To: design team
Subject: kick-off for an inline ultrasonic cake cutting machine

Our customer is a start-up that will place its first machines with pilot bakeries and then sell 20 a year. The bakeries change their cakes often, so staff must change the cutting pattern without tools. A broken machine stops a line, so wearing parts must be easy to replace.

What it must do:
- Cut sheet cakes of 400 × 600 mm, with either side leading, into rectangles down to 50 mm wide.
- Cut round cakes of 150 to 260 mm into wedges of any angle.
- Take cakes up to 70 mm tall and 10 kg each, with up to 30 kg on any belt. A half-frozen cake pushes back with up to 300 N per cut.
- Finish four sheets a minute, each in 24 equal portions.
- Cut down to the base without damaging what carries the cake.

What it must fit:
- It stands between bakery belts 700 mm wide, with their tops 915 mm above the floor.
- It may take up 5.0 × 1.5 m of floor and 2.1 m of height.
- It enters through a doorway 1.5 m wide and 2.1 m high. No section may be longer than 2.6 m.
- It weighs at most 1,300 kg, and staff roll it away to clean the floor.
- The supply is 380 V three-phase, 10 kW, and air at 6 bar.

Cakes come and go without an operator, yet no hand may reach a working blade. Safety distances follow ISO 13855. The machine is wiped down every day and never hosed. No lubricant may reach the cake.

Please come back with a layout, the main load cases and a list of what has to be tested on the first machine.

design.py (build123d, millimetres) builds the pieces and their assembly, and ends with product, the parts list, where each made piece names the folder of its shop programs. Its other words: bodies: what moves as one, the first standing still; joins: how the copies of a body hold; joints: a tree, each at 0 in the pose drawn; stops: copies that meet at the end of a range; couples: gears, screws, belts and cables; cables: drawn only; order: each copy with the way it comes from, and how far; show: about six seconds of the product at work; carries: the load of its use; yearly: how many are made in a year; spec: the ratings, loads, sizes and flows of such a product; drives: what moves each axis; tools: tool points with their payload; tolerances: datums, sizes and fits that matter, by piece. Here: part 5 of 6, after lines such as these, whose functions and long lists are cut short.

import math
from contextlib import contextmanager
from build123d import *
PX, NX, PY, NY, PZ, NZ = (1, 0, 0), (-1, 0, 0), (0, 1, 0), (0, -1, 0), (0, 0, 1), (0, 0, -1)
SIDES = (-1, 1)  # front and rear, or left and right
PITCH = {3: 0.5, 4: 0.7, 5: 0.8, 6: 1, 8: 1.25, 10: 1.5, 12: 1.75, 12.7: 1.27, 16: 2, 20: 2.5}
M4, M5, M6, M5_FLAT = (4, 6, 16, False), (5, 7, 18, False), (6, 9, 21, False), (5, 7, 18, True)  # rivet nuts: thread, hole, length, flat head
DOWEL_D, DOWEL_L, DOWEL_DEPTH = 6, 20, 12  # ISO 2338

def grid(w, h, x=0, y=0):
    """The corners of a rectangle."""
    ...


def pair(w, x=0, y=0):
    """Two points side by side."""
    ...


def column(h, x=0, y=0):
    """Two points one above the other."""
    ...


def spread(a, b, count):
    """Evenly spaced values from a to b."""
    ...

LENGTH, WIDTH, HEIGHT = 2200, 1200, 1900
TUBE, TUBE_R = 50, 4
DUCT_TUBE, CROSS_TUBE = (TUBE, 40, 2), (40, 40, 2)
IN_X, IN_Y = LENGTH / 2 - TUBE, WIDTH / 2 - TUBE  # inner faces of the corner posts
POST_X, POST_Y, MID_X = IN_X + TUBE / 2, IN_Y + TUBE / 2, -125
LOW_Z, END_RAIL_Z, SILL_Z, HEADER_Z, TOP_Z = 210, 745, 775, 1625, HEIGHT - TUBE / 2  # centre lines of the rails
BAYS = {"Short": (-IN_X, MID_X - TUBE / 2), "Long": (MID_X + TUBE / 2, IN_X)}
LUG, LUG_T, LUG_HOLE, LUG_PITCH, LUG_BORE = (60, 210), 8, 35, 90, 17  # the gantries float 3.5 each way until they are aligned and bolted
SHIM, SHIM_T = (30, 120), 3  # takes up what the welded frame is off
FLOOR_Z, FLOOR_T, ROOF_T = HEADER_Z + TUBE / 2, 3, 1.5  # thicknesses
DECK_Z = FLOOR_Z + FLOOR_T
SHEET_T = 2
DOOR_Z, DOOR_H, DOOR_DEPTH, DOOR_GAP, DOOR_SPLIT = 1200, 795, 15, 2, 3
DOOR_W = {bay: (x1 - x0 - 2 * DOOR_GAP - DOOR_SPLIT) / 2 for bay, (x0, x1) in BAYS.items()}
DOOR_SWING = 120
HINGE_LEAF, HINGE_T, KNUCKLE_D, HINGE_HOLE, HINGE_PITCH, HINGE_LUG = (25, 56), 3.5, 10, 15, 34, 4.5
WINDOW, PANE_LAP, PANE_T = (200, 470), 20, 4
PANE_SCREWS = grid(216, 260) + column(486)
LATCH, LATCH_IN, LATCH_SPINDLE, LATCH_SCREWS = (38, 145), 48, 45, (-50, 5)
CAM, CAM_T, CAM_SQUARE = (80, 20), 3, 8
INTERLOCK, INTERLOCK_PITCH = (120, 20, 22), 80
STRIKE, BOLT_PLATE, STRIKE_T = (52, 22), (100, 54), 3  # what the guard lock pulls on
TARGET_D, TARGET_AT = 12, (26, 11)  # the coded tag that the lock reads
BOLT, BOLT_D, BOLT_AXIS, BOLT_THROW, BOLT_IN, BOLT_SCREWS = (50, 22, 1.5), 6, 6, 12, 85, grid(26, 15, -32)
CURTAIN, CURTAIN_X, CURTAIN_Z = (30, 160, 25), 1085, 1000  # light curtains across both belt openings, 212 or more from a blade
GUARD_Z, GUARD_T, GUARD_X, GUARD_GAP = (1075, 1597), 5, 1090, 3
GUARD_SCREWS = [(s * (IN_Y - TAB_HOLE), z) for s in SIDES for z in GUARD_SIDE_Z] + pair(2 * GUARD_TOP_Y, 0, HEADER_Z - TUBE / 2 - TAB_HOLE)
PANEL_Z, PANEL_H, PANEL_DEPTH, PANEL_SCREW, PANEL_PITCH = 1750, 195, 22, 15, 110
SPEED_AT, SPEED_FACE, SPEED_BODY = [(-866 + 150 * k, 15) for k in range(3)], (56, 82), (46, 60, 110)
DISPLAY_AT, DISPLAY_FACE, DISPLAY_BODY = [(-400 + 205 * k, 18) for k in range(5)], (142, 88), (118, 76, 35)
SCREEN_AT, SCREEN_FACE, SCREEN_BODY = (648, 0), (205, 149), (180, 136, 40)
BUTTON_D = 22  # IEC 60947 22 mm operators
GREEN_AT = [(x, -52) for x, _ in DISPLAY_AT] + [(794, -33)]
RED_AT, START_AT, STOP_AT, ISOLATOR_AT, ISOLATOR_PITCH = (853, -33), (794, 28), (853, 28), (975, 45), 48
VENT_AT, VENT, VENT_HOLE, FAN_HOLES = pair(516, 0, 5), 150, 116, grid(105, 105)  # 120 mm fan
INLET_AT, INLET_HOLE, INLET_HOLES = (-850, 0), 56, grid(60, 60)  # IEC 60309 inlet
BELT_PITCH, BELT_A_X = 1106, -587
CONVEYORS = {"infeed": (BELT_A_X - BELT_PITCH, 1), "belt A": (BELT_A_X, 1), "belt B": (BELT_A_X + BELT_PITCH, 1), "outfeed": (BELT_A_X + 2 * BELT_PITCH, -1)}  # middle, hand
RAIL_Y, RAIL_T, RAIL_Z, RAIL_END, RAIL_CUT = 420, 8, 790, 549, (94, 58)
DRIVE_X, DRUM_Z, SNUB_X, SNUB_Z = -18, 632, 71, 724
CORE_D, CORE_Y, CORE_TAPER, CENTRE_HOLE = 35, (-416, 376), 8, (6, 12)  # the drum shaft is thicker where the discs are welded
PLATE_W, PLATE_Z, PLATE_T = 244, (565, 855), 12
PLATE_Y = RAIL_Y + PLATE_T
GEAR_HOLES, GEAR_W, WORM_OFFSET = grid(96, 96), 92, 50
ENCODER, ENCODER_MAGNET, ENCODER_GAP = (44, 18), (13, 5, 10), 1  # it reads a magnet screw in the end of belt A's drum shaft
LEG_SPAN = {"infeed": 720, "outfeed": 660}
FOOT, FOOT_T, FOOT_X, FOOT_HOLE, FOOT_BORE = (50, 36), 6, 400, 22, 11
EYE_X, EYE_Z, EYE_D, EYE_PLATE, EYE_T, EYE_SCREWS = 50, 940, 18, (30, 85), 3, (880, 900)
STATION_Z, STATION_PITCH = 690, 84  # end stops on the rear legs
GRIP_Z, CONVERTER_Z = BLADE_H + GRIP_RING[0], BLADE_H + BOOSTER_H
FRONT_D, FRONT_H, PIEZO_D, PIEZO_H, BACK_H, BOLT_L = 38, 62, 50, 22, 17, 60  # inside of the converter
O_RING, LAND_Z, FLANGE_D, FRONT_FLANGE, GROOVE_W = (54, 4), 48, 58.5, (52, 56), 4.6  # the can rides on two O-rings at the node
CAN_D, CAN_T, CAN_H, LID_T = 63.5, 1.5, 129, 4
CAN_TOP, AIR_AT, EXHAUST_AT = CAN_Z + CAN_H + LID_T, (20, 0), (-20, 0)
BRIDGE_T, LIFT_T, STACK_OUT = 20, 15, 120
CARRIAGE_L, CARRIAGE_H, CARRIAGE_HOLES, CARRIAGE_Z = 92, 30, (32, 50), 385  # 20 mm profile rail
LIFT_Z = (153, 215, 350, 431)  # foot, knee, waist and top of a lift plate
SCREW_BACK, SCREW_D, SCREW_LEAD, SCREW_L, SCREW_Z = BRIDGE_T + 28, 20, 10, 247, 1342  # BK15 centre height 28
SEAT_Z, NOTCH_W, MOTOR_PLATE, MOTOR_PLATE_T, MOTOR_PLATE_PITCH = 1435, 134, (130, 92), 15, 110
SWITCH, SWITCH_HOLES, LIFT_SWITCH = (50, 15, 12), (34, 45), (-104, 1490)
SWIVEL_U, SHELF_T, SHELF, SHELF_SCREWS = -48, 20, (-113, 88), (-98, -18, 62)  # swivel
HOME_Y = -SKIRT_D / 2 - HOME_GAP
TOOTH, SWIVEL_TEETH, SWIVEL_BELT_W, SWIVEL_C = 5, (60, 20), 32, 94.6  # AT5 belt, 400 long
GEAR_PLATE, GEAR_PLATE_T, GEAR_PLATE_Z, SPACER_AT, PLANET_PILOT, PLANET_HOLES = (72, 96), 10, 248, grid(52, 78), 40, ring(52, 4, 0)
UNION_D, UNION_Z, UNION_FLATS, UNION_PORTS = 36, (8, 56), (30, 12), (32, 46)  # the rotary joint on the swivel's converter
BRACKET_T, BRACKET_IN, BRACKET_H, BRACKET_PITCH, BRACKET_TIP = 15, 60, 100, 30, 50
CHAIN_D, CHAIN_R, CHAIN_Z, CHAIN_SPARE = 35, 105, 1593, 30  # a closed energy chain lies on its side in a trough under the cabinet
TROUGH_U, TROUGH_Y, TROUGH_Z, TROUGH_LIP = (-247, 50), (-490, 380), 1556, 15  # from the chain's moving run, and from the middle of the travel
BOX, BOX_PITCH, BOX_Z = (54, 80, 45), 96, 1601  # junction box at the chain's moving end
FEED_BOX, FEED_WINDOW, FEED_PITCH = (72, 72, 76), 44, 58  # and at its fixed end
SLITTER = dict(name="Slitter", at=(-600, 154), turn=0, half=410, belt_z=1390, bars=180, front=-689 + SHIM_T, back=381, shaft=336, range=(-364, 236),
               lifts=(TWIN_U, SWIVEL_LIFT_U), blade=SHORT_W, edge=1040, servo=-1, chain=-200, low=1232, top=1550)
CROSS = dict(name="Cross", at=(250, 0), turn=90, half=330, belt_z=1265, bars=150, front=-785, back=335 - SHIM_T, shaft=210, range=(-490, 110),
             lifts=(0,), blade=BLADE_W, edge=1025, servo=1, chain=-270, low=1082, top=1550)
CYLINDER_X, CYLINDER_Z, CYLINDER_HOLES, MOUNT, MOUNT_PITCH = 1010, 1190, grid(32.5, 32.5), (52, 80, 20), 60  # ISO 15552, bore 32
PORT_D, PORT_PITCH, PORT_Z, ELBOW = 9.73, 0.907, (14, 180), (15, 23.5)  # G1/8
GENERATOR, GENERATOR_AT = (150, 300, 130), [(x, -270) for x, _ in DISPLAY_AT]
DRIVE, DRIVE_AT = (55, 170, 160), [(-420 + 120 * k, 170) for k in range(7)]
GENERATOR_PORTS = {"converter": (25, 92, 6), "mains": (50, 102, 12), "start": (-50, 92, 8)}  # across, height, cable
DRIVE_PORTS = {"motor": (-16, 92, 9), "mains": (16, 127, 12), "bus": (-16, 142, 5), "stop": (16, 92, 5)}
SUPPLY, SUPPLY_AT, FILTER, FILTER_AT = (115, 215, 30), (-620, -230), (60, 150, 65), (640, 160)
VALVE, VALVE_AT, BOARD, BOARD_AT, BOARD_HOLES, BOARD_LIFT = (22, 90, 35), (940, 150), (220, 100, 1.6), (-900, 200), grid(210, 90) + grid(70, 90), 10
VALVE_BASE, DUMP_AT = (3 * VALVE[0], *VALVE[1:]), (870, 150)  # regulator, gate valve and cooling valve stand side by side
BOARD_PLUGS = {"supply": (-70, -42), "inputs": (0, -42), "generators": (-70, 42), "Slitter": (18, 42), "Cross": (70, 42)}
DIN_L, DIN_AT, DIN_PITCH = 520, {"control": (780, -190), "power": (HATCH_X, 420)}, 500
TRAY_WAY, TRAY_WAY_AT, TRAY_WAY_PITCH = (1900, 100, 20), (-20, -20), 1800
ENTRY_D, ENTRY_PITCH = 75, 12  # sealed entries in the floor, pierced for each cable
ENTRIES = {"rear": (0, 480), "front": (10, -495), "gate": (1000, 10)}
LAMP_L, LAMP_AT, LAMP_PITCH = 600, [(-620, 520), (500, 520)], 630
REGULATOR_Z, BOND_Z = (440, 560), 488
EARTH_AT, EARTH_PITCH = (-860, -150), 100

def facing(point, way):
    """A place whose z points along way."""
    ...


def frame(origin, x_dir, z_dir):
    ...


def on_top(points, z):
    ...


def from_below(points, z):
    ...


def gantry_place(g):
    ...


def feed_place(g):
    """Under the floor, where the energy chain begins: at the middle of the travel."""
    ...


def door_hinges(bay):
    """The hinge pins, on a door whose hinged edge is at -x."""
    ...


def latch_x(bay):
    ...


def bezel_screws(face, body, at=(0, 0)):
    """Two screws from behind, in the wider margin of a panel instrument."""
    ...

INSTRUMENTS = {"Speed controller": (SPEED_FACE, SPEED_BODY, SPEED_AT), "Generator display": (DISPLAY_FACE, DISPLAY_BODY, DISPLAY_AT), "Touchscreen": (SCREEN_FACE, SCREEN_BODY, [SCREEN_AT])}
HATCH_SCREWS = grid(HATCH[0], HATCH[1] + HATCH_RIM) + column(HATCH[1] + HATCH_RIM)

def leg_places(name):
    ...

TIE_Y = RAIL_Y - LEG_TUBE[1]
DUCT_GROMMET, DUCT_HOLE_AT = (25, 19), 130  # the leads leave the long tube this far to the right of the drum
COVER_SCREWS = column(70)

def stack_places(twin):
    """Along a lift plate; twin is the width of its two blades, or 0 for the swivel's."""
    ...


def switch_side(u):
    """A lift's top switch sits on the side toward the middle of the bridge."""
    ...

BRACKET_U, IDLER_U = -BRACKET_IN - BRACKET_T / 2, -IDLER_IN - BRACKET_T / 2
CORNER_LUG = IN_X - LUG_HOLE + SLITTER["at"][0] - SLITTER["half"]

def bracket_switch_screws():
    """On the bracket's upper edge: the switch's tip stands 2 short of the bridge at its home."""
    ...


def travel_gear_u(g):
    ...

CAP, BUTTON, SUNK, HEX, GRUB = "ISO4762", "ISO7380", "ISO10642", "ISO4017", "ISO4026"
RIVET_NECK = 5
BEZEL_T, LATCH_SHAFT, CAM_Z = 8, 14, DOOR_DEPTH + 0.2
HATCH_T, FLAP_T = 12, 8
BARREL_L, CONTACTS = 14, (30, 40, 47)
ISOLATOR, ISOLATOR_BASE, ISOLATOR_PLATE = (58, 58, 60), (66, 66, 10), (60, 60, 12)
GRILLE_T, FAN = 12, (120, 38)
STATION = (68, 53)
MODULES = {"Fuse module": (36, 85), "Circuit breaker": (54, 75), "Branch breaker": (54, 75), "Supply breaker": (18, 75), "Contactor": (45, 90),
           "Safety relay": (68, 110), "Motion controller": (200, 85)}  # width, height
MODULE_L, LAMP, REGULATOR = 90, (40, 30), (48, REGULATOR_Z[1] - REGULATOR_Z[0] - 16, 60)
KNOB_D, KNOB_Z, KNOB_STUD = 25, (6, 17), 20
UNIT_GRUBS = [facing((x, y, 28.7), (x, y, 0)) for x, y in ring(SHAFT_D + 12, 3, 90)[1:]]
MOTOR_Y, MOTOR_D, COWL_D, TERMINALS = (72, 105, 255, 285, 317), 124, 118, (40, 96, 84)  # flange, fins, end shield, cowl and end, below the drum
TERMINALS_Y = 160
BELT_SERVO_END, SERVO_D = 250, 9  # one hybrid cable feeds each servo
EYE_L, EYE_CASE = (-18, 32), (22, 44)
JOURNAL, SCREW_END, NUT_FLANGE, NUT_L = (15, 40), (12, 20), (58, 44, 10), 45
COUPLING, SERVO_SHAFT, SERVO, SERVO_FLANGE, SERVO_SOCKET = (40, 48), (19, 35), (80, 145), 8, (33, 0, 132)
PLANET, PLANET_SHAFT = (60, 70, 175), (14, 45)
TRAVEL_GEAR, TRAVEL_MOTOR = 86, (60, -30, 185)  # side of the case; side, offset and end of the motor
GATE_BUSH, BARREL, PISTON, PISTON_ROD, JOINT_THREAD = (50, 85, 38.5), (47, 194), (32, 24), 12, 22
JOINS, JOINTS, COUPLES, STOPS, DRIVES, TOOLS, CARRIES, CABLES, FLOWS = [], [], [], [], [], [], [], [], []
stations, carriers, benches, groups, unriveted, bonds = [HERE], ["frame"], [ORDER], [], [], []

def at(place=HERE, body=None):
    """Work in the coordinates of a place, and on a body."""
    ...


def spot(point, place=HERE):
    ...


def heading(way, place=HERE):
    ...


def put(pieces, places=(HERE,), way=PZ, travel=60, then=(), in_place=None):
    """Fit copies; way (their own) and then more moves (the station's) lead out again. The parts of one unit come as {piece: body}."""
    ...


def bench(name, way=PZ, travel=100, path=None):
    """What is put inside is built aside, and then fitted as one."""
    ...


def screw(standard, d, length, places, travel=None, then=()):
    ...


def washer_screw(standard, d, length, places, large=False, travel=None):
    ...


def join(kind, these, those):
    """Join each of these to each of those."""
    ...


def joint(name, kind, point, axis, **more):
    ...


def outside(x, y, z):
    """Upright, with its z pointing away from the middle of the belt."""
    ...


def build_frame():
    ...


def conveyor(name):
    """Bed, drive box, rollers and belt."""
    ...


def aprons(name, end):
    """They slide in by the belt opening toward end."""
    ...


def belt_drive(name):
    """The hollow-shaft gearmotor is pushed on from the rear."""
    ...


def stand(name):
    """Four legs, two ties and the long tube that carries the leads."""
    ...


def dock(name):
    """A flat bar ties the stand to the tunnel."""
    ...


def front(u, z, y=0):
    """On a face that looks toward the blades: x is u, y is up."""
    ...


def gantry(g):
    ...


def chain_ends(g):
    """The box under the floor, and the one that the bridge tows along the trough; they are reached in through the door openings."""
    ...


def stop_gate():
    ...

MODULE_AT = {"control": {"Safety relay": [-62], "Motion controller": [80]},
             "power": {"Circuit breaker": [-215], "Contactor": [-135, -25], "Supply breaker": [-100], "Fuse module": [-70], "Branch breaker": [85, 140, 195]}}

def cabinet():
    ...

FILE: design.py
def doors(bay, s):
    """A pair, which closes against its magnetic guard lock. One door is bolted to the header, and the other latches behind it."""
    x0, x1 = BAYS[bay]
    with at(frame(((x0 + x1) / 2, s * POST_Y, HEADER_Z - TUBE / 2), PX, NZ)):
        lock = put("Guard lock")
        screw(CAP, 4, 35, on_top(pair(INTERLOCK_PITCH), INTERLOCK[2]))
    for inward in (s, -s):
        latch = inward == s
        name = f"{'front' if s < 0 else 'rear'} {bay.lower()} {'latch door' if latch else 'door'}"
        x = (x0 if inward > 0 else x1) + inward * (DOOR_GAP + DOOR_W[bay] / 2)
        hinges = [Pos(u, v, 0) * Rot(180, 0, 0) for u, v in door_hinges(bay)]
        corner = Pos(DOOR_W[bay] / 2 - SHEET_T, inward * s * (DOOR_H / 2 - SHEET_T), DOOR_DEPTH - STRIKE_T)
        with at(frame((x, s * WIDTH / 2, DOOR_Z), (inward, 0, 0), (0, -s, 0))):
            joint(name, "hinge", (*door_hinges(bay)[0], -KNUCKLE_D / 2), PY, range=[0, DOOR_SWING])
            hinge = JOINTS[-1]
            with bench("door", NZ, 80):
                with at(body=name):
                    leaf = put(f"{bay} latch door" if latch else f"{bay} door")
                    strike = put("Strike plate" if latch else "Bolt plate", [corner])
                    join("weld", leaf, strike)
                    join("glue", strike, put("Lock target", [corner * Pos(-TARGET_AT[0], -inward * s * TARGET_AT[1], STRIKE_T)]))
                    put("Pane", [Pos(0, 0, SHEET_T)])
                    screw(BUTTON, 4, 12, from_below(PANE_SCREWS, 0))
                    put("Pane nut", on_top(PANE_SCREWS, SHEET_T + PANE_T), travel=20)
                    if latch:
                        hinge["after"] = {swing_latch(name, latch_x(bay)): 90}
                fixed, _ = put({"Hinge post leaf": None, "Hinge door leaf": name}, hinges)
                with at(body=name):
                    screw(SUNK, 5, 12, [place * p for place in hinges for p in on_top(column(HINGE_PITCH, HINGE_HOLE), HINGE_T)])
                    put("Nut", [place * p for place in hinges for p in from_below(column(HINGE_PITCH, HINGE_HOLE), -SHEET_T)], travel=20)
            screw(SUNK, 5, 16, [place * p for place in hinges for p in on_top(column(HINGE_PITCH, -HINGE_HOLE), HINGE_T)])
            if not latch:
                with at(corner * frame((-BOLT_IN, 0, STRIKE_T), NY, PZ), name):
                    hinge["after"] = {slide_bolt(name, -s * math.copysign(1, x0 + x1)): BOLT_THROW}
        hinge["holds_by"] = lock + strike
        STOPS.extend([{"joint": name, "at": 0, "between": strike + lock}, {"joint": name, "at": DOOR_SWING, "between": leaf + fixed[:1]}])


def slide_bolt(door, end):
    out = [(-530, 0, 0), (0, 0, 50), (0, end * 800, 0)]
    name = joint(door.replace("door", "bolt"), "slide", (0, 0, BOLT_AXIS), NX, range=[0, BOLT_THROW])
    body, bolt = put({"Bolt body": None, "Slide bolt": name}, way=NX, travel=20, then=[(0, 0, 45), *out])
    JOINTS[-1]["holds_by"] = body + bolt
    STOPS.extend({"joint": name, "at": end, "between": bolt + body} for end in (0, BOLT_THROW))
    screw(CAP, 3, 5, on_top(BOLT_SCREWS, BOLT[2]), 45, out)
    return name


def swing_latch(door, x):
    name = joint(door.replace(" door", ""), "hinge", (x, LATCH_SPINDLE, 0), PZ, range=[0, 90])
    plate, handle = put({"Latch plate": None, "Latch handle": name}, [Pos(x, 0, 0) * Rot(0, 180, 0)])
    JOINTS[-1]["holds_by"] = plate + handle
    screw(CAP, 4, 8, [Pos(x, y, SHEET_T) for y in LATCH_SCREWS])
    with at(Pos(x, LATCH_SPINDLE, CAM_Z), name):
        put("Latch cam")
        put("Washer M5", [Pos(0, 0, CAM_T)])
        screw(CAP, 5, 10, [Pos(0, 0, CAM_T + 1)])
    return name


def build():
    build_frame()
    for name, e in (("belt A", -1), ("belt B", 1)):
        with bench("conveyor", path=[[0, 0, 235], [e * 1250, 0, 0]]):
            conveyor(name)
        washer_screw(CAP, 6, 25, on_top(grid(2 * FOOT_X, 2 * (RAIL_Y + FOOT_HOLE), CONVEYORS[name][0]), RAIL_Z + FOOT_T), large=True, travel=220)
        belt_drive(name)
    with bench("cross gantry", PY, 1250):
        with at(gantry_place(CROSS)):
            gantry(CROSS)
        stop_gate()
    put("Gantry shim", [frame((BAYS["Long"][0], s * (IN_Y - LUG_HOLE), CROSS["belt_z"]), PY, PX) for s in SIDES], NY, 200)
    for x, e in zip(BAYS["Long"], SIDES):
        washer_screw(HEX, 10, 30, [facing((x + e * LUG_T, y, z), (e, 0, 0)) for y, z in grid(2 * (IN_Y - LUG_HOLE), LUG_PITCH, 0, CROSS["belt_z"])], large=True)
    with bench("slitter gantry", path=[[0, 0, -55], [-1300, 0, 0]]), at(gantry_place(SLITTER)):
        gantry(SLITTER)
    lugs = pair(2 * (SLITTER["half"] + CORNER_LUG), SLITTER["at"][0], SLITTER["belt_z"])
    put("Gantry shim", [front(x, z, SHIM_T - IN_Y) for x, z in lugs], NY, 200)
    for s in SIDES:
        washer_screw(HEX, 10, 30, [outside(x, s * (IN_Y + LUG_T), z) for lug in lugs for x, z in column(LUG_PITCH, *lug)], large=True)
    chain_ends(SLITTER)
    chain_ends(CROSS)
    cabinet()
    for name, e in zip(("belt A", "belt B"), SIDES):
        aprons(name, e)
        with at(frame((e * GUARD_X, 0, 0), (0, e, 0), (e, 0, 0))):
            put("End guard", [Pos(0, GUARD_Z[0], 0)])
            put("Guard washer", on_top(GUARD_SCREWS, GUARD_T), travel=20)
            screw(BUTTON, 6, 16, on_top(GUARD_SCREWS, GUARD_T + 1.6))
    for bay in BAYS:
        for s in SIDES:
            doors(bay, s)
    for name in LEG_SPAN:
        with bench("end conveyor", (-CONVEYORS[name][1], 0, 0), 200):
            conveyor(name)
            stand(name)
            belt_drive(name)
        dock(name)


build()


# ================================================================ Cables and hoses
# Fixed runs are tied to the tray and the frame every 300 mm, and plugs have their own cord grips; ties and plugs are left out
BLACK, GREY, ORANGE, EARTH, HOSE, AIR = "black rubber", "grey plastic", "orange plastic", "#9acd32 plastic", "white plastic", "blue plastic"
MAINS_D, POWER_D, LEAD_D, HV_D, SIGNAL_D, SENSOR_D = 16, 12, 8, 6, 5, 4  # the first two are 5 x 6 and 5 x 2.5 mm2
BEND = 3.3  # bend radius in diameters
OVER_Z, ABOVE_Z = 1745, 1805  # levels of the runs in the cabinet; the second clears the generators
LOOP = (250, 110, 90)  # reach, rise and forward bow of the slack that a lift's leads have for its stroke
lanes = [(TRAY_WAY_AT[1] + 11 * (k % 8 - 3.5), DECK_Z + 16 + 6 * (k // 8 % 2)) for k in range(96)]
SEATS = sorted(((ENTRY_PITCH * i, ENTRY_PITCH * j) for i in range(-2, 3) for j in range(-2, 3)), key=lambda seat: math.hypot(*seat))
PIERCED = {name: [] for name in ENTRIES}


def lead(d, finish, *runs, radius=None):
    """Each run is a body and the corners of a way on it; between two runs the cable hangs free."""
    through = []
    for body, corners in runs:
        corners = [Vector(corner) for corner in corners]
        ways = [(b - a).normalized() for a, b in zip(corners, corners[1:])]
        points = [(corners[0], ways[0])]
        for corner, before, after in zip(corners[1:], ways, ways[1:]):
            back = (radius or BEND * d) * math.tan(math.radians(before.get_angle(after)) / 2)
            points += [(corner - before * back, before), (corner + after * back, after)]
        through += [[body, spot(point), heading(way)] for point, way in points + [(corners[-1], ways[-1])]]
    CABLES.append({"d": d, "finish": finish, "through": through})


def walk(start, *moves):
    """Corners from a start, and moves such as ("x", 120) that go to a coordinate."""
    corners = [tuple(start)]
    for axis, to in moves:
        corners.append(tuple(to if name == axis else value for name, value in zip("xyz", corners[-1])))
    return corners


def fixed(d, finish, start, *moves):
    lead(d, finish, ("frame", walk(start, *moves)))


def by_tray(d, finish, source, load):
    """Both ways lead from a terminal to a point that lies square off the tray; between terminals that face each other the lead just crosses it."""
    if abs(source[-1][0] - load[-1][0]) < 2 * BEND * d:
        return lead(d, finish, ("frame", source + load[::-1]))
    y, z = lanes.pop(0)
    ends = [way + walk(way[-1], ("y", y), ("z", z))[1:] if len(way) < 2 or way[-1][::2] != way[-2][::2] else way[:-1] + walk(way[-1], ("y", y), ("z", z))[1:] for way in (source, load)]
    lead(d, finish, ("frame", ends[0] + ends[1][::-1]))


def from_top(x, y, z):
    return walk((x, y, z), ("z", max(OVER_Z, z + 45)))


def pierce(entry, d):
    """The next free place in a cable entry."""
    u, v = SEATS[len(PIERCED[entry])]
    PIERCED[entry].append(((u, v), d))
    return ENTRIES[entry][0] + u, ENTRIES[entry][1] + v


def downstairs(d, finish, source, entry, level, *moves, then=()):
    """From a terminal in the cabinet, down through an entry to a level in the bays, and on to the load."""
    way = walk((*pierce(entry, d), ABOVE_Z if entry == "front" else OVER_Z), ("z", level), *moves)
    by_tray(d, finish, source, [*way, *then][::-1])


def module_top(name, k=0, x=0, y=0):
    row = next(row for row, modules in MODULE_AT.items() if name in modules)
    return DIN_AT[row][0] + MODULE_AT[row][name][k] + x, DIN_AT[row][1] + y, DECK_Z + MODULES[name][1]


def module_side(name, side, k=0, x=0):
    """The terminals at the front (-1) or the rear (1) of a module."""
    return *module_top(name, k, x, side * MODULE_L / 2)[:2], DECK_Z + 40


plc_ports = [module_top("Motion controller", 0, -90 + 12 * (k % 12), 14 - 14 * (k // 12)) for k in range(36)]
supply_ports = [(x, y, DECK_Z + SUPPLY[2]) for x, y in pair(60, SUPPLY_AT[0], SUPPLY_AT[1] + 90)]
fuse_ports = [module_top("Fuse module", 0, u, v) for v in (-15, 0, 15) for u in (-10, 0, 10)]
feed_ports = {g["name"]: [spot((u, v, 0), feed_place(g)) for u in (-13, 0, 13) for v in (-13, 0, 13)] for g in (SLITTER, CROSS)}
relay_ports = [module_top("Safety relay", 0, u, v) for v in spread(-16, 16, 4) for u in spread(-24, 24, 5)]


def feed(word):
    port = feed_ports[word].pop(0)
    return walk(port, ("z", ABOVE_Z), ("x", port[0] - math.copysign(70, port[0])))


def valve_top(at, x=0, y=0):
    return at[0] + x, at[1] + y, DECK_Z + VALVE[2]


def plc():
    return from_top(*plc_ports.pop(0))


def supply():
    return from_top(*supply_ports.pop(0))


def fused():
    return from_top(*fuse_ports.pop(0))


def relay():
    return from_top(*relay_ports.pop(0))


def drive_port(k, name="motor"):
    x, z, _ = DRIVE_PORTS[name]
    return [(DRIVE_AT[k][0] + x, DRIVE_AT[k][1] - DRIVE[1] / 2, DECK_Z + z)]


def generator_port(k, name):
    x, z, _ = GENERATOR_PORTS[name]
    return [(GENERATOR_AT[k][0] + x, GENERATOR_AT[k][1] + GENERATOR[1] / 2, DECK_Z + z)]


def board_terminal(name):
    x, y = BOARD_PLUGS[name]
    return from_top(BOARD_AT[0] + x, BOARD_AT[1] + y, DECK_Z + BOARD_LIFT + BOARD[2])


def panel_back(place, depth):
    return place[0], depth - WIDTH / 2, PANEL_Z + place[1]


def chain(d, finish, size, places, y, z):
    """Links between neighbours in a row."""
    for (x0, _), (x1, _) in zip(places, places[1:]):
        fixed(d, finish, (x0 + size[0] / 2, y, z), ("x", x1 - size[0] / 2))


def wire_cabinet():
    inlet, isolator = (INLET_AT[0], WIDTH / 2 - 25, PANEL_Z), panel_back(ISOLATOR_AT, SHEET_T + ISOLATOR[2])
    breaker, low = module_top("Circuit breaker"), DECK_Z + 40
    (x0, z0), (x1, z1), lane = (inlet[0], inlet[2] + 10), (isolator[0] + 12, isolator[2]), lanes.pop(0)
    lead(MAINS_D, BLACK, ("frame", [(x0, inlet[1], z0), (x0, lane[0], z0), (x0 + 200, *lane), (x1 - 200, *lane), (x1, lane[0], z1), (x1, isolator[1], z1)]))
    fixed(HV_D, EARTH, (inlet[0] - 15, *inlet[1:]), ("y", EARTH_AT[1]), ("z", DECK_Z + 12))
    fixed(MAINS_D, BLACK, (isolator[0] - 12, *isolator[1:]), ("y", -330), ("x", breaker[0]), ("y", breaker[1]), ("z", breaker[2]))
    fixed(MAINS_D, BLACK, module_side("Circuit breaker", -1), ("y", FILTER_AT[1]), ("x", FILTER_AT[0] - FILTER[0] / 2))
    fixed(MAINS_D, BLACK, module_side("Contactor", -1), ("y", FILTER_AT[1] + FILTER[1] / 2))
    for side, start, end in ((1, ("Contactor", 0), ("Contactor", 1)), (-1, ("Contactor", 1), ("Branch breaker", 0))):
        start, end = (module_side(name, side, k) for name, k in (start, end))
        fixed(MAINS_D, BLACK, start, ("y", start[1] + side * 60), ("x", end[0]), ("y", end[1]))
    for k, load in enumerate((generator_port(4, "mains"), drive_port(6, "mains"), [panel_back((SPEED_AT[2][0] + 12, 25), SPEED_BODY[2])])):
        by_tray(POWER_D, BLACK, from_top(*module_top("Branch breaker", k)), load)
    fixed(LEAD_D, BLACK, module_side("Supply breaker", -1), ("y", FILTER_AT[1] + FILTER[1] / 2))
    by_tray(LEAD_D, BLACK, from_top(*module_top("Supply breaker")), supply())
    for d, finish, z in ((POWER_D, BLACK, 1760), (SIGNAL_D, GREY, 1740)):
        chain(d, finish, GENERATOR, GENERATOR_AT, -150, z)
        chain(d, finish, DRIVE, DRIVE_AT, 230, z + 30)
        chain(d, finish, SPEED_BODY, SPEED_AT, -510, z + 10)
    for way, x in zip(bonds, (-36, -24, -14, 10, 22, 34)):
        by_tray(SENSOR_D, EARTH, way, from_top(EARTH_AT[0] + x, EARTH_AT[1], DECK_Z + 12))
    by_tray(LEAD_D, GREY, supply(), fused())
    by_tray(HV_D, GREY, fused(), plc())
    by_tray(HV_D, GREY, fused(), relay())
    by_tray(HV_D, GREY, relay(), board_terminal("supply"))
    by_tray(SIGNAL_D, GREY, plc(), drive_port(6, "bus"))
    by_tray(SIGNAL_D, GREY, plc(), [panel_back((SPEED_AT[2][0] - 12, 25), SPEED_BODY[2])])
    by_tray(LEAD_D, GREY, plc(), board_terminal("inputs"))
    by_tray(LEAD_D, GREY, board_terminal("generators"), generator_port(0, "start"))
    for name in feed_ports:  # the brakes
        by_tray(SIGNAL_D, GREY, board_terminal(name), feed(name))
    for s in SIDES:
        by_tray(SENSOR_D, GREY, fused(), walk((LENGTH / 2 - SHEET_T - FAN[1], s * (VENT_AT[1][0] + 58), OVER_Z), ("x", 1030), ("y", s * 70), ("x", 915), ("z", OVER_Z + 40)))
    for (x, _), place, button in zip(GENERATOR_AT, DISPLAY_AT, GREEN_AT):
        for start in (panel_back(place, DISPLAY_BODY[2]), panel_back(button, CONTACTS[2])):
            fixed(SIGNAL_D, GREY, start, ("y", GENERATOR_AT[0][1] - GENERATOR[1] / 2))
    plc_y, terminals_y = module_top("Motion controller")[1], module_side("Motion controller", -1)[1]
    fixed(SENSOR_D, GREY, panel_back(START_AT, CONTACTS[2]), ("y", plc_y - 15), ("z", module_top("Motion controller")[2]))
    fixed(SENSOR_D, GREY, panel_back(RED_AT, CONTACTS[2]), ("y", terminals_y))
    fixed(SIGNAL_D, GREY, panel_back(SCREEN_AT, SCREEN_BODY[2]), ("y", -400), ("x", 900), ("z", low), ("y", terminals_y))


def wire_stop_circuit():
    (x, y, z), plc_side = module_side("Safety relay", -1), module_side("Motion controller", 1)
    fixed(SIGNAL_D, GREY, panel_back(STOP_AT, CONTACTS[2]), ("y", -440), ("x", x), ("z", z), ("y", y))
    fixed(SENSOR_D, GREY, panel_back(GREEN_AT[-1], CONTACTS[2]), ("y", -470), ("x", x + 20), ("y", y))  # reset
    fixed(SIGNAL_D, GREY, module_side("Safety relay", 1), ("y", plc_side[1] + 25), ("x", plc_side[0]), ("y", plc_side[1]))
    for k in range(2):  # the coil and the mirror contact of each contactor
        by_tray(SIGNAL_D, GREY, relay(), from_top(*module_top("Contactor", k)))
    by_tray(SIGNAL_D, GREY, relay(), drive_port(5, "stop"))  # the six drives that move blades share one safe stop
    chain(SIGNAL_D, GREY, DRIVE, DRIVE_AT[:6], 230, 1750)
    by_tray(SIGNAL_D, GREY, relay(), drive_port(6, "stop"))
    for place in (DUMP_AT, VALVE_AT):
        by_tray(SENSOR_D, GREY, relay(), from_top(*valve_top(place, 0, -35)))

def wire_gantry(g, generators, drives):
    """Generators and drives reach the feed box; from there the energy chain takes their leads and the cooling air to the bridge."""
    word, run, body = g["name"], g["chain"], "slitter traverse" if g is SLITTER else "cross travel"
    for k in generators:
        by_tray(HV_D, BLACK, generator_port(k, "converter"), feed(word))
    for k in drives:
        by_tray(SERVO_D, ORANGE, drive_port(k), feed(word))
    by_tray(HV_D, AIR, from_top(*valve_top(VALVE_AT, 5 if g is CROSS else -5, -15)), feed(word))
    by_tray(SIGNAL_D, GREY, plc(), feed(word))
    (first, last), face, edge_z = g["range"], BRIDGE_T - BOX[2], g["edge"]
    with at(gantry_place(g)):
        # The chain is bought: closed, 35 outside and 29 inside, which three leads of 9, four of 6 and two of 5 fill by half.
        bend, lying = face + first / 2 - CHAIN_SPARE - CHAIN_R, TROUGH_Z + SHEET_T + CHAIN_D / 2 + 0.5
        start, end = (run - 2 * CHAIN_R, face + (first + last) / 2, CHAIN_Z), (run, face, CHAIN_Z)
        lead(CHAIN_D, "black plastic", ("frame", [start, (start[0], start[1] - 25, CHAIN_Z), (start[0], bend, lying), (run - CHAIN_R + 1, bend, lying)]),
             (body, [(run, face - 25, CHAIN_Z), end]), radius=CHAIN_R)
        ports = [(run + BOX[1] / 2, y, BOX_Z + z) for y in (2, -8, -18) for z in spread(-18, 18, 4)]

        def to_lift(d, finish, lift_body, end):
            x, (reach, rise, bow) = end[-1][0], LOOP
            tie = x - math.copysign(reach, x)
            crown = [(tie + (x - tie) * part, -STACK_OUT - bow, edge_z + CONVERTER_Z + CAN_TOP + rise) for part in (0.55, 0.6)]
            lead(d, finish, (body, walk(ports.pop(), ("x", tie), ("y", -55))), (lift_body, crown), (lift_body, end))

        for u, name in zip(g["lifts"], (f"{word.lower()} lift", "swivel lift")):
            socket_z = SEAT_Z + MOTOR_PLATE_T + SERVO_SOCKET[2]
            lead(SERVO_D, ORANGE, (body, [ports.pop(), (u, -40, socket_z), (u, SCREW_BACK - SERVO_SOCKET[0], socket_z)]))
            port, tail = ports.pop(0), u + switch_side(u) * (LIFT_SWITCH[0] - SWITCH[0] / 2)
            lead(3, GREY, (body, [port, (tail, -6, port[2]), (tail, -6, LIFT_SWITCH[1] + SWITCH[1] / 2)]))
            lid, turns = edge_z + CONVERTER_Z + CAN_TOP, name == "swivel lift"
            for x in stack_places(0 if turns else g["blade"]):
                x, can = u + x, lid - LID_T
                for finish, side, quarter in (("red rubber", -1, 1), (BLACK, 1, 2)):  # from the lid to the electrodes between the rings
                    way = walk((x + 3 * side, -STACK_OUT, can), ("z", can - 15), ("x", x + side * (PIEZO_D / 2 + 0.8)), ("z", edge_z + CONVERTER_Z + FRONT_H + quarter * PIEZO_H / 4))
                    lead(1.5, finish, ("swivel" if turns else name, way))
                for d, finish, dx, high, port_z in ((HV_D, BLACK, 0, 18, UNION_PORTS[0]), (SENSOR_D, AIR, AIR_AT[0], 16, UNION_PORTS[1])):
                    upright = walk((x + dx, -STACK_OUT, lid + high + 15), ("z", lid + high))
                    to_lift(d, finish, name, walk((x + UNION_D, -STACK_OUT, lid + port_z), ("x", x + UNION_D / 2 - 2)) if turns else upright)
            if turns:
                x, servo_top = u + SWIVEL_U, edge_z + GEAR_PLATE_Z + GEAR_PLATE_T + PLANET[2]
                to_lift(SERVO_D, ORANGE, name, walk((x + SWIVEL_C, -STACK_OUT, servo_top + 15), ("z", servo_top)))
                to_lift(3, GREY, name, walk((x, -STACK_OUT + HOME_Y - SWITCH[0], edge_z + LIFT_Z[0] - 6), ("y", -STACK_OUT - 95), ("z", servo_top))[::-1])


def gantry_point(g, u, y, z):
    return tuple(spot((u, y, z), gantry_place(g)))


def wire_bays():
    for g, k in ((SLITTER, 3), (CROSS, 5)):
        x, y, z = gantry_point(g, travel_gear_u(g), g["shaft"] + TRAVEL_MOTOR[1], g["belt_z"] + TRAVEL_GEAR / 2)
        round_the_bridge = [(MID_X, y + 62, z + 100), (x, y + 62, z + 100)] if g is SLITTER else []
        downstairs(SERVO_D, ORANGE, drive_port(k), "rear", z + 100, then=round_the_bridge + walk((x, y, z + 100), ("z", z)))
    tails = [gantry_point(g, -g["servo"] * (g["half"] + BRACKET_U), g["shaft"] + bracket_switch_screws()[0] - SWITCH_HOLES[0] + SWITCH[0], g["belt_z"] + BRACKET_H / 2 + 6) for g in (SLITTER, CROSS)]
    downstairs(SENSOR_D, GREY, plc(), "rear", tails[0][2], ("y", 520), ("x", tails[0][0]), ("y", tails[0][1]))
    downstairs(SENSOR_D, GREY, plc(), "front", 1420, ("y", tails[1][1]), ("z", tails[1][2]), ("x", tails[1][0]))

    duct_y, speed = TIE_Y - DUCT_TUBE[1] / 2, iter(SPEED_AT)
    gland = [("z", DRUM_Z - TERMINALS_Y - 25), ("y", PLATE_Y + (GEAR_W - TERMINALS[2]) / 2)]
    drops = iter([(MID_X + 9 * (k % 3 - 1), IN_Y - 5 - 9 * (k // 3)) for k in range(6)])

    def down_the_post(d, finish, source, level, *moves):
        downstairs(d, finish, source, "rear", 1080, then=walk((*next(drops), EYE_Z), ("z", level), *moves))

    for name, (middle, hand) in CONVEYORS.items():
        x, y = middle + hand * DRIVE_X, PLATE_Y + GEAR_W / 2
        if name == "belt B":
            down_the_post(SERVO_D, ORANGE, drive_port(6), LOW_Z + 32, ("x", x), ("y", y - 5), ("z", DRUM_Z - BELT_SERVO_END))
            continue
        source, x = [panel_back((next(speed)[0], 0), SPEED_BODY[2])], x + DUCT_HOLE_AT
        if name != "outfeed":
            lead(LEAD_D, ORANGE, ("frame", [(x - 50, RAIL_Y + 6, PLATE_Z[0]), (x - 35, RAIL_Y - 25, 490), (x - 45, RAIL_Y - 25, 410), (x - 110, RAIL_Y - 35, 362), (x - 110, RAIL_Y - 4, 362)]))
        if name == "belt A":
            down_the_post(LEAD_D, BLACK, source, LOW_Z + 32, ("x", x), ("y", duct_y + 30), *gland)
            continue
        duct = [("x", -hand * (IN_X - 40)), ("y", duct_y - 5), ("x", x)]
        down_the_post(LEAD_D, BLACK, source, LOW_Z + 36, *duct, *gland)
        leg = middle + hand * leg_places(name)[0]
        duct[1] = ("y", duct_y + 5)
        down_the_post(SIGNAL_D, GREY, relay(), LOW_Z + 46, *duct, ("z", 305), ("x", leg + hand * 50), ("y", RAIL_Y + 25), ("x", leg), ("z", STATION_Z - STATION[0] / 2))
    to_encoder = [("z", SILL_Z - 36), ("x", BELT_A_X + DRIVE_X), ("y", POST_Y), ("z", DRUM_Z), ("y", PLATE_Y + GEAR_W + ENCODER[1])]
    downstairs(SIGNAL_D, GREY, plc(), "rear", 1080, then=walk((MID_X - 18, IN_Y - 14, EYE_Z), *to_encoder))
    for s, entry in zip(SIDES, ("front", "rear")):
        for name in ("belt A", "belt B"):
            downstairs(SENSOR_D, GREY, plc(), entry, EYE_Z, ("y", s * 540), ("x", CONVEYORS[name][0] + EYE_X), ("y", s * (RAIL_Y + EYE_L[1])))
        for e in SIDES:
            downstairs(SENSOR_D, GREY, relay(), entry, EYE_Z - 10, ("y", s * 540), ("x", e * (CURTAIN_X - CURTAIN[0] / 2)))
        for x0, x1 in BAYS.values():
            downstairs(SENSOR_D, GREY, relay(), entry, HEADER_Z - 36, ("y", s * 540), ("x", (x0 + x1) / 2), ("y", s * (POST_Y - INTERLOCK[1] / 2)))
    for x, y in LAMP_AT:
        moves = [("x", x - LAMP_L / 2)] if x > 0 else [("x", x + LAMP_L / 2 - 30), ("z", FLOOR_Z - LAMP[1])]
        downstairs(SENSOR_D, GREY, fused(), "rear", FLOOR_Z - 18 if x > 0 else FLOOR_Z - 62, ("y", y + 11), *moves)

    elbow_x, (low, high) = CYLINDER_X - BARREL[0] / 2 - ELBOW[0], (CYLINDER_Z + z for z in PORT_Z)
    for s, end in zip(SIDES, (walk((elbow_x, 0, high + ELBOW[1]), ("z", 1430)), walk((elbow_x, ELBOW[1], low), ("y", 55), ("z", 1400)))):
        x, y = pierce("gate", LEAD_D)
        lead(LEAD_D, HOSE, ("frame", walk(valve_top(VALVE_AT, -5, 15 + 10 * s), ("z", OVER_Z + 8 * s), ("x", x), ("y", y), ("z", 1560)) + end[::-1]))
    (x, y), dump = pierce("gate", LEAD_D), valve_top(DUMP_AT)
    fixed(LEAD_D, AIR, (POST_X - REGULATOR[0] / 2, IN_Y - 10, sum(REGULATOR_Z) / 2), ("x", x), ("z", 1612), ("y", y), ("z", 1780), ("y", dump[1]), ("x", dump[0]), ("z", dump[2]))
    fixed(LEAD_D, AIR, valve_top(DUMP_AT, 0, 38), ("z", OVER_Z), ("x", VALVE_AT[0]), ("z", dump[2]))


wire_cabinet()
wire_stop_circuit()
wire_gantry(SLITTER, (0, 1, 2), (0, 1, 2))
wire_gantry(CROSS, (3, 4), (4,))
wire_bays()


# ================================================================ What each piece is
STAINLESS = {"material": "stainless steel 304", "finish": "stainless steel"}
ALUMINIUM = {"material": "aluminium 6061-T6", "finish": "aluminium"}
DURAL = {"material": "aluminium 7075-T6", "finish": "aluminium"}
FERRITIC = {"material": "stainless steel 430", "finish": "stainless steel"}
TITANIUM = {"material": "titanium grade 2", "finish": "titanium"}  # horns are usually of Ti-6Al-4V; these are tuned for the grade in stock and run at 25 um
BLACK_STEEL = {"material": "steel DC01", "finish": "black paint"}
CLEAR_SHEET = {"material": "PC", "finish": "clear"}
LAMINATE = {"material": "FR4", "finish": "green plastic"}
STEEL = "stainless steel"

CASTOR = "low heavy-duty swivel castor with brake, 75 x 32 cast nylon, plate 100 x 80, 500 kg"
HINGE = "cast surface hinge 50 x 56 with a stop at 120 degrees, stainless"
SWING_LATCH = "swing-handle cabinet latch 38 x 145 with detent, quarter turn"
SLIDE_BOLT = "slide bolt 50 x 22 with detent at both ends, bolt 6, throw 12, stainless"
ISOLATOR_HANDLE = "rotary handle for a main switch, with detent, 64 x 64, red on yellow, lockable"
END_STOP = "emergency stop station 68 x 68 with lugs, 40 mm head, 2 NC, 24 V"
INSTRUMENT_NAMES = {"Speed controller": "panel inverter 230 V 400 W with speed keys and brass inserts", "Generator display": "touch display 4.3 inch, 24 V 3 W, with brass inserts", "Touchscreen": "operator touchscreen 7 inch, 24 V 7 W, with brass inserts"}
UCF204 = "four-bolt flange bearing UCF204, sealed, shaft 20, tapped M6 for set screws"
WORM = "worm gear motor 200 W 230/400 V 1400 rpm, 25:1, hollow shaft 20"
BELT_SERVO = "servo gearmotor 750 W 230 V 2.4 N m, 20:1 right-angle gear, hollow shaft 20, absolute encoder"
TRAVEL_SERVO = "servo gearmotor 400 W 230 V 1.27 N m, 20:1 right-angle gear, hollow shaft 20, absolute encoder"
LIFT_SERVO = "servo motor 750 W 230 V 2.4 N m, flange 80, 24 V spring brake, absolute encoder"
SWIVEL_SERVO = "servo motor 400 W 230 V 1.27 N m with 10:1 planetary gearbox, flange 60, absolute encoder"
LINEAR_GUIDE = "profile rail and carriage 20, long, 272 long, 21.2 kN, hard chromed, with wipers and H1 grease"
BALL_SCREW = "ball screw and nut 20 x 10, thread 247 long, 11 kN, hard chromed, with wipers and H1 grease"
BK15 = "fixed ball screw bearing unit BK15 with lock nut, sealed, nickel-plated"
CROSSED_ROLLER = "crossed roller bearing RU85, 55 x 120 x 15, sealed, static 29.5 kN"
IDLER = "idler pulley AT5, 40 teeth, with ball bearings on a stud"
AIR_CYLINDER = "air cylinder ISO 15552, bore 32, stroke 100, 483 N at 6 bar"
ROTARY_JOINT = "rotary joint with slip ring, IP65, 2 ways of 3 kV 3 A and one air way, stem M12 x 1"
HATCH_UNIT = "hinged inspection window IP65 for a cut-out 480 x 130, with gasket, M4 inserts, lock and detent"


def thread(male, d, start, end, pitch=None):
    return {"male": male, "d": d, "pitch": pitch or PITCH[d], "from": [round(v, 3) for v in start], "to": [round(v, 3) for v in end]}


def tapped(d, points, z0, z1, pitch=None):
    return [thread(False, d, (x, y, z0), (x, y, z1), pitch) for x, y in points]


def threaded(d, z0, z1, pitch=None):
    return [thread(True, d, (0, 0, z0), (0, 0, z1), pitch)]


def standard(name):
    return {"bought": name, "finish": STEEL}


def unit(name, material, finish, grams, threads=None):
    return {"bought": name, "material": material, "finish": finish, "grams": grams, **({"threads": threads} if threads else {})}


def rivet_nut(d, hole, long, flat):
    name = f"closed-end rivet nut M{d}, {'flat' if flat else 'countersunk'} head, hole {hole}, stainless"
    return unit(name, STEEL, STEEL, round(0.0035 * hole * hole * long, 1), tapped(d, [(0, 0)], -RIVET_NECK, 1 - long))


def instrument(name, grams):
    return unit(INSTRUMENT_NAMES[name], "ABS", "black plastic", grams, tapped(4, bezel_screws(*INSTRUMENTS[name][:2]), 0, BEZEL_T - 2))


def operator(name, finish):
    return unit(name, "PA6", finish, 25, threaded(BUTTON_D, 0, -BARREL_L, 1.5))


def toothed(name, grams):
    return {**unit(name, "TPU", "white plastic", grams), "flexible": True}


def shafting(d, length, size, ends):
    threads = tapped(size, [(0, 0)], 0, 2 * size) + tapped(size, [(0, 0)], length, length - 2 * size)
    return unit(f"hardened linear shaft {d} h6 x {length}, hard chromed, tapped M{size}", "hardened shaft steel", "chrome", round(0.00617 * d * d * length), threads[:ends])


MADE = [
    (STAINLESS, ["Front left post", "Front right post", "Rear left post", "Rear right post", "Front middle post", "Rear middle post", "Low rail",
        "Front header rail", "Rear header rail", "Top rail", "Short sill", "Long sill", "Cross rail", "Link rail", "Bearer", "Post cap", "Leg cap",
        "Castor plate", "Gantry lug", "Gantry shim", "Guard tab", "Cabinet floor", "Short lid", "Long lid", "Short door", "Short latch door", "Long door",
        "Long latch door", "Latch cam", "Control panel", "Rear panel", "Vent panel", "Cable tray", "Inner side rail", "Infeed side rail", "Outfeed side rail",
        "Bed tube", "Anvil tube", "Anvil", "Infeed bed", "Outfeed bed", "Conveyor foot", "Roller", "Nose axle", "Snub axle", "Drum shaft", "Drum tube",
        "Drum disc", "Tie rod", "Stand leg", "Stop leg", "Leg plate", "Stand tie", "Link tie", "Infeed duct", "Outfeed duct", "Duct cap", "Link", "Side guide",
        "Crumb tray", "Tray hanger", "Eye plate", "Back mass", "Converter can", "Converter lid", "Swivel spindle", "Slitter shaft", "Cross shaft", "Gate",
        "Top end rail", "Top middle rail", "Lid rib", "Apron", "Can ring", "Can stop", "Torque fork", "Drip cup", "Cup arm", "Chain trough", "Tow arm",
        "Post top cap", "Leg top cap"]),
    (CLEAR_SHEET, ["Pane", "End guard"]),
    (FERRITIC, ["Strike plate", "Bolt plate"]),
    (LAMINATE, ["Relay board"]),
    (ALUMINIUM, ["Drive side plate", "Motor side plate", "Jack block", "Nose block", "Nose slide", "Clamp base", "Clamp cap", "Twin lift plate",
        "Swivel lift plate", "Nut block", "Motor plate", "Rail stop", "Swivel shelf", "Gear plate", "Slitter bridge", "Cross bridge", "Corner plate",
        "Idler plate", "Rear beam", "Gate beam", "Slitter bracket", "Cross bracket", "Idler bracket", "Belt clamp", "Belt cap", "Gate bar", "Cylinder mount",
        "Mirrored nose block", "Short lift plate"]),
    (BLACK_STEEL, ["Servo cover"]),
    (TITANIUM, ["Blade", "Short blade", "Booster", "Booster sleeve"]),
    (DURAL, ["Front mass"]),
]
BOUGHT = {
    "Castor fork": unit(CASTOR, "steel", "black paint", 520),
    "Castor wheel": unit(CASTOR, "PA6", "black plastic", 160),
    "Castor stem": standard("ROD M20x70"),
    "Lock nut": standard("ISO4032 M20"),
    "Pane nut": standard("ISO10511 M4"),
    "Nut": standard("ISO4032 M5"),
    "Jack nut": standard("ISO4032 M6"),
    "Nose nut": standard("ISO4035 M5"),
    "Washer M5": standard("ISO7089 M5"),
    "Washer M6": standard("ISO7089 M6"),
    "Washer M8": standard("ISO7089 M8"),
    "Washer M10": standard("ISO7089 M10"),
    "Large washer M6": unit("heavy washer DIN 6340, 6.4 x 17 x 3, stainless", STEEL, STEEL, 4.6),
    "Large washer M10": unit("heavy washer DIN 6340, 10.5 x 28 x 4, stainless", STEEL, STEEL, 17),
    "Sealing washer": unit("bonded sealing washer 5.3 x 10 x 1, stainless", STEEL, STEEL, 0.4),
    "Panel shim": unit("pack of shim washers 5.3 x 10 x 2.5, stainless, made up to suit", STEEL, STEEL, 1.3),
    "Guide spacer": unit("spacer washer 5.3 x 20 x 3, stainless", STEEL, STEEL, 7),
    "Dowel": standard(f"ISO2338 {DOWEL_D}x{DOWEL_L}"),
    "O-ring": {"bought": "ORING {}x{}".format(*O_RING), "material": "rubber FKM", "finish": "black rubber"},
    "Rivet nut M4": rivet_nut(*M4),
    "Rivet nut M5": rivet_nut(*M5),
    "Rivet nut M6": rivet_nut(*M6),
    "Flat rivet nut M5": rivet_nut(*M5_FLAT),
    "Earth stud": standard("STUD M5x12"),
    "Ring terminal": unit("ring terminal M5 for an earth wire of 4 mm2", "copper", "tin", 2),
    "Long gasket": unit("self-adhesive foam tape, closed-cell EPDM, 6 x 4 and 6 x 5, 4.6 m", "foam", "black rubber", 15),
    "End gasket": unit("self-adhesive foam tape, closed-cell EPDM, 6 x 4 and 6 x 5, 2.6 m", "foam", "black rubber", 8),
    "Short lid gasket": unit("self-adhesive foam tape, closed-cell EPDM, 20 x 3, 4.2 m", "foam", "black rubber", 35),
    "Long lid gasket": unit("self-adhesive foam tape, closed-cell EPDM, 20 x 3, 4.7 m", "foam", "black rubber", 40),
    "Hatch frame": unit(HATCH_UNIT, "PC", "grey plastic", 300, tapped(4, HATCH_SCREWS, 0, HATCH_T - 4)),
    "Hatch flap": unit(HATCH_UNIT, "PC", "clear", 350),
    "Bolt body": unit(SLIDE_BOLT, STEEL, STEEL, 20),
    "Slide bolt": unit(SLIDE_BOLT, STEEL, STEEL, 15),
    "Light curtain": unit("safety light curtain type 4, sender or receiver, 160 high, 14 mm resolution, response 8 ms, 24 V 3 W", "aluminium", "black paint", 220),
    "Converter bolt": {"bought": f"ISO4762 M16x{BOLT_L}", "finish": "blackened steel"},
    "Guard washer": unit("large washer 6.4 x 24 x 1.6, black nylon", "PA6", "black plastic", 1),
    "Hinge post leaf": unit(HINGE, STEEL, STEEL, 42),
    "Hinge door leaf": unit(HINGE, STEEL, STEEL, 36),
    "Latch plate": unit(SWING_LATCH, "zinc", "chrome", 190, tapped(4, [(0, y) for y in LATCH_SCREWS], 0, BEZEL_T - 1)),
    "Latch handle": unit(SWING_LATCH, "zinc", "chrome", 95, tapped(5, [(0, LATCH_SPINDLE)], 0.2 - CAM_Z - CAM_T, -5)),
    "Guard lock": unit("magnetic guard lock for a pair of doors, with a reader for each coded target, 500 N locked and 100 N by its permanent magnet, 24 V 6 W, two safety outputs", "PBT-GF30", "black plastic", 240),
    "Lock target": unit("coded transponder disc for the guard lock, 12 x 3", "PBT-GF30", "black plastic", 0.6),
    "Speed controller": instrument("Speed controller", 420),
    "Speed controller glass": unit(INSTRUMENT_NAMES["Speed controller"], "glass", "#8a9096 paint", 3),
    "Generator display": instrument("Generator display", 260),
    "Generator display glass": unit(INSTRUMENT_NAMES["Generator display"], "glass", "#aab2b8 paint", 15),
    "Touchscreen": instrument("Touchscreen", 700),
    "Touchscreen glass": unit(INSTRUMENT_NAMES["Touchscreen"], "glass", "#2e2e30 paint", 35),
    "Green button": operator("push button operator 22 mm, momentary, green", "green plastic"),
    "Red button": operator("push button operator 22 mm, momentary, red", "red plastic"),
    "Start button": operator("mushroom button operator 22 mm, 40 mm head, momentary, green", "green plastic"),
    "Emergency stop": operator("emergency stop operator 22 mm, 40 mm head, twist release", "red plastic"),
    "Legend plate": unit("legend plate 30 x 50 for a 22 mm hole, blank", "ABS", "grey plastic", 2),
    "Stop legend": unit("legend plate with a 60 mm disc for a 22 mm hole, blank", "ABS", "grey plastic", 3),
    "Contact block": unit("fixing ring 22 mm with two contact blocks, 24 V 3 A", "PA6", "black plastic", 35, tapped(BUTTON_D, [(0, 0)], -SHEET_T, -BARREL_L - 2, 1.5)),
    "Isolator": unit("main switch 3-pole 400 V 32 A, panel mounting", "PA6", "black plastic", 210, tapped(4, pair(ISOLATOR_PITCH), -SHEET_T, -12)),
    "Isolator base": unit(ISOLATOR_HANDLE, "PA6", "black plastic", 20),
    "Isolator plate": unit(ISOLATOR_HANDLE, "PA6", "yellow plastic", 8),
    "Isolator knob": unit(ISOLATOR_HANDLE, "PA6", "red plastic", 22),
    "Vent grille": unit("filter grille 150 x 150 with mat and M4 inserts", "ABS", "white plastic", 150, tapped(4, FAN_HOLES, 0, GRILLE_T - 3)),
    "Fan": unit("axial fan 120 square, 38 deep, 24 V 6 W, 185 m3/h", "PBT-GF30", "black plastic", 260),
    "Mains inlet": unit("appliance inlet IEC 60309, 400 V 32 A, 3P+N+E", "PA6", "red plastic", 230),
    "Stop station": unit(END_STOP, "PC", "yellow plastic", 150),
    "Stop station head": unit(END_STOP, "PA6", "red plastic", 25),
    "Generator": unit("ultrasonic generator 20 kHz 1000 W, 230 V 5 A, self-tuning, set amplitude, with fan", "steel", "light grey paint", 4200),
    "Servo drive": unit("servo drive 230 V, 5.5 A rated, 17 A peak, EtherCAT, safe stop 1 and safe torque off", "PC-ABS", "dark grey plastic", 1200),
    "Power supply": unit("enclosed power supply 24 V 350 W, 14.6 A, with feet", "aluminium", "aluminium", 760),
    "Mains filter": unit("mains filter 3-phase + N, 400 V 32 A", "steel", "zinc steel", 900),
    "Gate valve": unit("pneumatic solenoid valve 5/2, spring return, on a base with a 2/2 cooling valve and a regulator sealed at 1.5 bar, pilot air from the inlet, G1/8, 24 V DC 3 W", "aluminium", "aluminium", 400),
    "Dump valve": unit("pneumatic safety dump valve 3/2, normally closed, monitored, 2.5 to 7 bar, G1/8, 24 V DC 3 W", "aluminium", "aluminium", 190),
    "Air regulator": unit("air filter regulator G1/4, set to 5 bar, with shut-off valve", "aluminium", "black paint", 420),
    "Junction box": unit("junction box IP67 with keyed plugs, air manifold and the end bracket of the energy chain", "aluminium", "grey paint", 330),
    "Feed box": unit("feed-through box IP67 with gasket, keyed plugs and the end bracket of the energy chain", "aluminium", "grey paint", 380, tapped(5, column(FEED_PITCH), 0, -12)),
    "DIN rail": unit("DIN rail 35 x 7.5, 520 long", "steel", "zinc steel", 190),
    "Fuse module": unit("electronic fuse module 24 V, 8 channels of 0.5 to 6 A, with DIN rail clip", "PA6", "grey plastic", 160),
    "Circuit breaker": unit("circuit breaker 3-pole C32 for DIN rail, with clip", "PA6", "white plastic", 350),
    "Branch breaker": unit("circuit breaker 3-pole C20 for DIN rail, with clip and 63 A busbar link", "PA6", "white plastic", 370),
    "Supply breaker": unit("circuit breaker 1-pole C6 for DIN rail, with clip", "PA6", "white plastic", 120),
    "Contactor": unit("safety contactor 3-pole 32 A with mirror contact, coil 24 V DC 5 W, with DIN rail clip", "PA6", "grey plastic", 480),
    "Safety relay": unit("configurable safety relay 24 V, 24 inputs, 8 safe outputs, response 12 ms, EtherCAT, with DIN rail clip", "PA6", "yellow plastic", 420),
    "Motion controller": unit("motion PLC 24 V 15 W, 8 axes EtherCAT, 32 inputs with a quadrature counter, 16 outputs, with DIN rail clip", "PC-ABS", "dark grey plastic", 700),
    "Earth bar": unit("earth terminal bar, 10 ways", "brass", "brass", 110),
    "Duct grommet": {**unit("rubber grommet for a 25 mm hole, 25 x 19, 2 mm panel", "rubber", "black rubber", 2.99), "flexible": True},
    **{f"{name.title()} cable entry": unit("membrane cable entry grommet IP66 for a 75 mm hole, 3 mm panel", "rubber EPDM", "black rubber", 40) for name in ENTRIES},
    "Lamp": unit("LED machine lamp 24 V 12 W, IP67, 600 long", "PC", "white plastic", 380),
    "Board spacer": unit("spacer sleeve 3.2 x 6 x 10, nylon", "PA6", "white plastic", 0.3),
    "Conveyor belt": {**unit("conveyor belt, food-grade polyurethane, 700 x 2, with a flush hinged seam and a pull-out pin", "TPU", "#2f5fb3 plastic", 4300), "flexible": True},
    "Guide knob": unit("star knob 25 with stainless stud M5 x 20", "PA6", "black plastic", 10, threaded(5, 0, -KNOB_STUD)),
    "Drum lagging": unit("drum lagging sleeve 100 x 89, nitrile, 740 long, crowned to 99 at the ends", "rubber NBR", "black rubber", 1500),
    "Roller bearing outer ring": standard("BEARING 6002"),
    "Roller bearing inner ring": standard("BEARING 6002"),
    "Bearing housing": unit(UCF204, "cast iron", "#6f9478 paint", 450),
    "Bearing outer ring": unit(UCF204, "bearing steel 100Cr6", "blackened steel", 88),
    "Bearing inner ring": unit(UCF204, "bearing steel 100Cr6", "bright steel", 72, [thread(False, 6, (p * Pos(0, 0, -1.9)).position, (p * Pos(0, 0, -6)).position) for p in UNIT_GRUBS]),
    "Key 6x6x32": unit("stainless parallel key DIN 6885 A, 6 x 6 x 32", STEEL, STEEL, 9),
    "Key 6x6x20": unit("stainless parallel key DIN 6885 A, 6 x 6 x 20", STEEL, STEEL, 5),
    "Worm gearmotor": unit(WORM, "aluminium", "silver paint", 8200, tapped(6, COVER_SCREWS, GEAR_W, GEAR_W - 14)),
    "Gearmotor sleeve": unit(WORM, "steel", "bright steel", 450),
    "Gearmotor cowl": unit(WORM, "PP", "black plastic", 120),
    "Gearmotor gland": unit(WORM, "PA6", "black plastic", 6),
    "Belt servo": unit(BELT_SERVO, "aluminium", "black paint", 6200, tapped(6, COVER_SCREWS, GEAR_W, GEAR_W - 14)),
    "Belt servo sleeve": unit(BELT_SERVO, "steel", "bright steel", 450),
    "Belt encoder": unit("bearingless magnetic encoder 44, IP67, 1024 pulses, A and B push-pull, 24 V 1 W", "aluminium", "black paint", 70),
    "Encoder magnet": unit("magnet screw M6 for a bearingless encoder, stainless", STEEL, STEEL, 8, threaded(CENTRE_HOLE[0], 0, -ENCODER_MAGNET[2])),
    "Light barrier": unit("through-beam light barrier with M18 nose, sender or receiver, 24 V PNP", "PBT-GF30", "black plastic", 40, threaded(EYE_D, EYE_T, EYE_L[0], 1)),
    "Guide rail": unit(LINEAR_GUIDE, "bearing steel 100Cr6", "chrome", 600),
    "Carriage": unit(LINEAR_GUIDE, "bearing steel 100Cr6", "chrome", 390, tapped(5, grid(*CARRIAGE_HOLES), CARRIAGE_H, CARRIAGE_H - 6)),
    "Ball screw": unit(BALL_SCREW, "hardened shaft steel", "chrome", 650, threaded(JOURNAL[0], JOURNAL[1], JOURNAL[1] - 14, 1)),
    "Ball nut": unit(BALL_SCREW, "bearing steel 100Cr6", "chrome", 360),
    "Screw support": unit(BK15, "steel", "nickel", 480),
    "Support rings": unit(BK15, "bearing steel 100Cr6", "bright steel", 110, tapped(JOURNAL[0], [(0, 0)], JOURNAL[1], JOURNAL[1] - 10, 1)),
    "Coupling": unit("disc coupling with clamp hubs 40 x 48, bores 12 and 19, 12 N m", "aluminium", "aluminium", 130),
    "Lift servo": unit(LIFT_SERVO, "aluminium", "black paint", 2900),
    "Lift servo shaft": unit(LIFT_SERVO, "steel", "bright steel", 170),
    "Swivel servo": unit(SWIVEL_SERVO, "aluminium", "black paint", 2300, tapped(5, PLANET_HOLES, 0, 12)),
    "Swivel servo shaft": unit(SWIVEL_SERVO, "steel", "bright steel", 100),
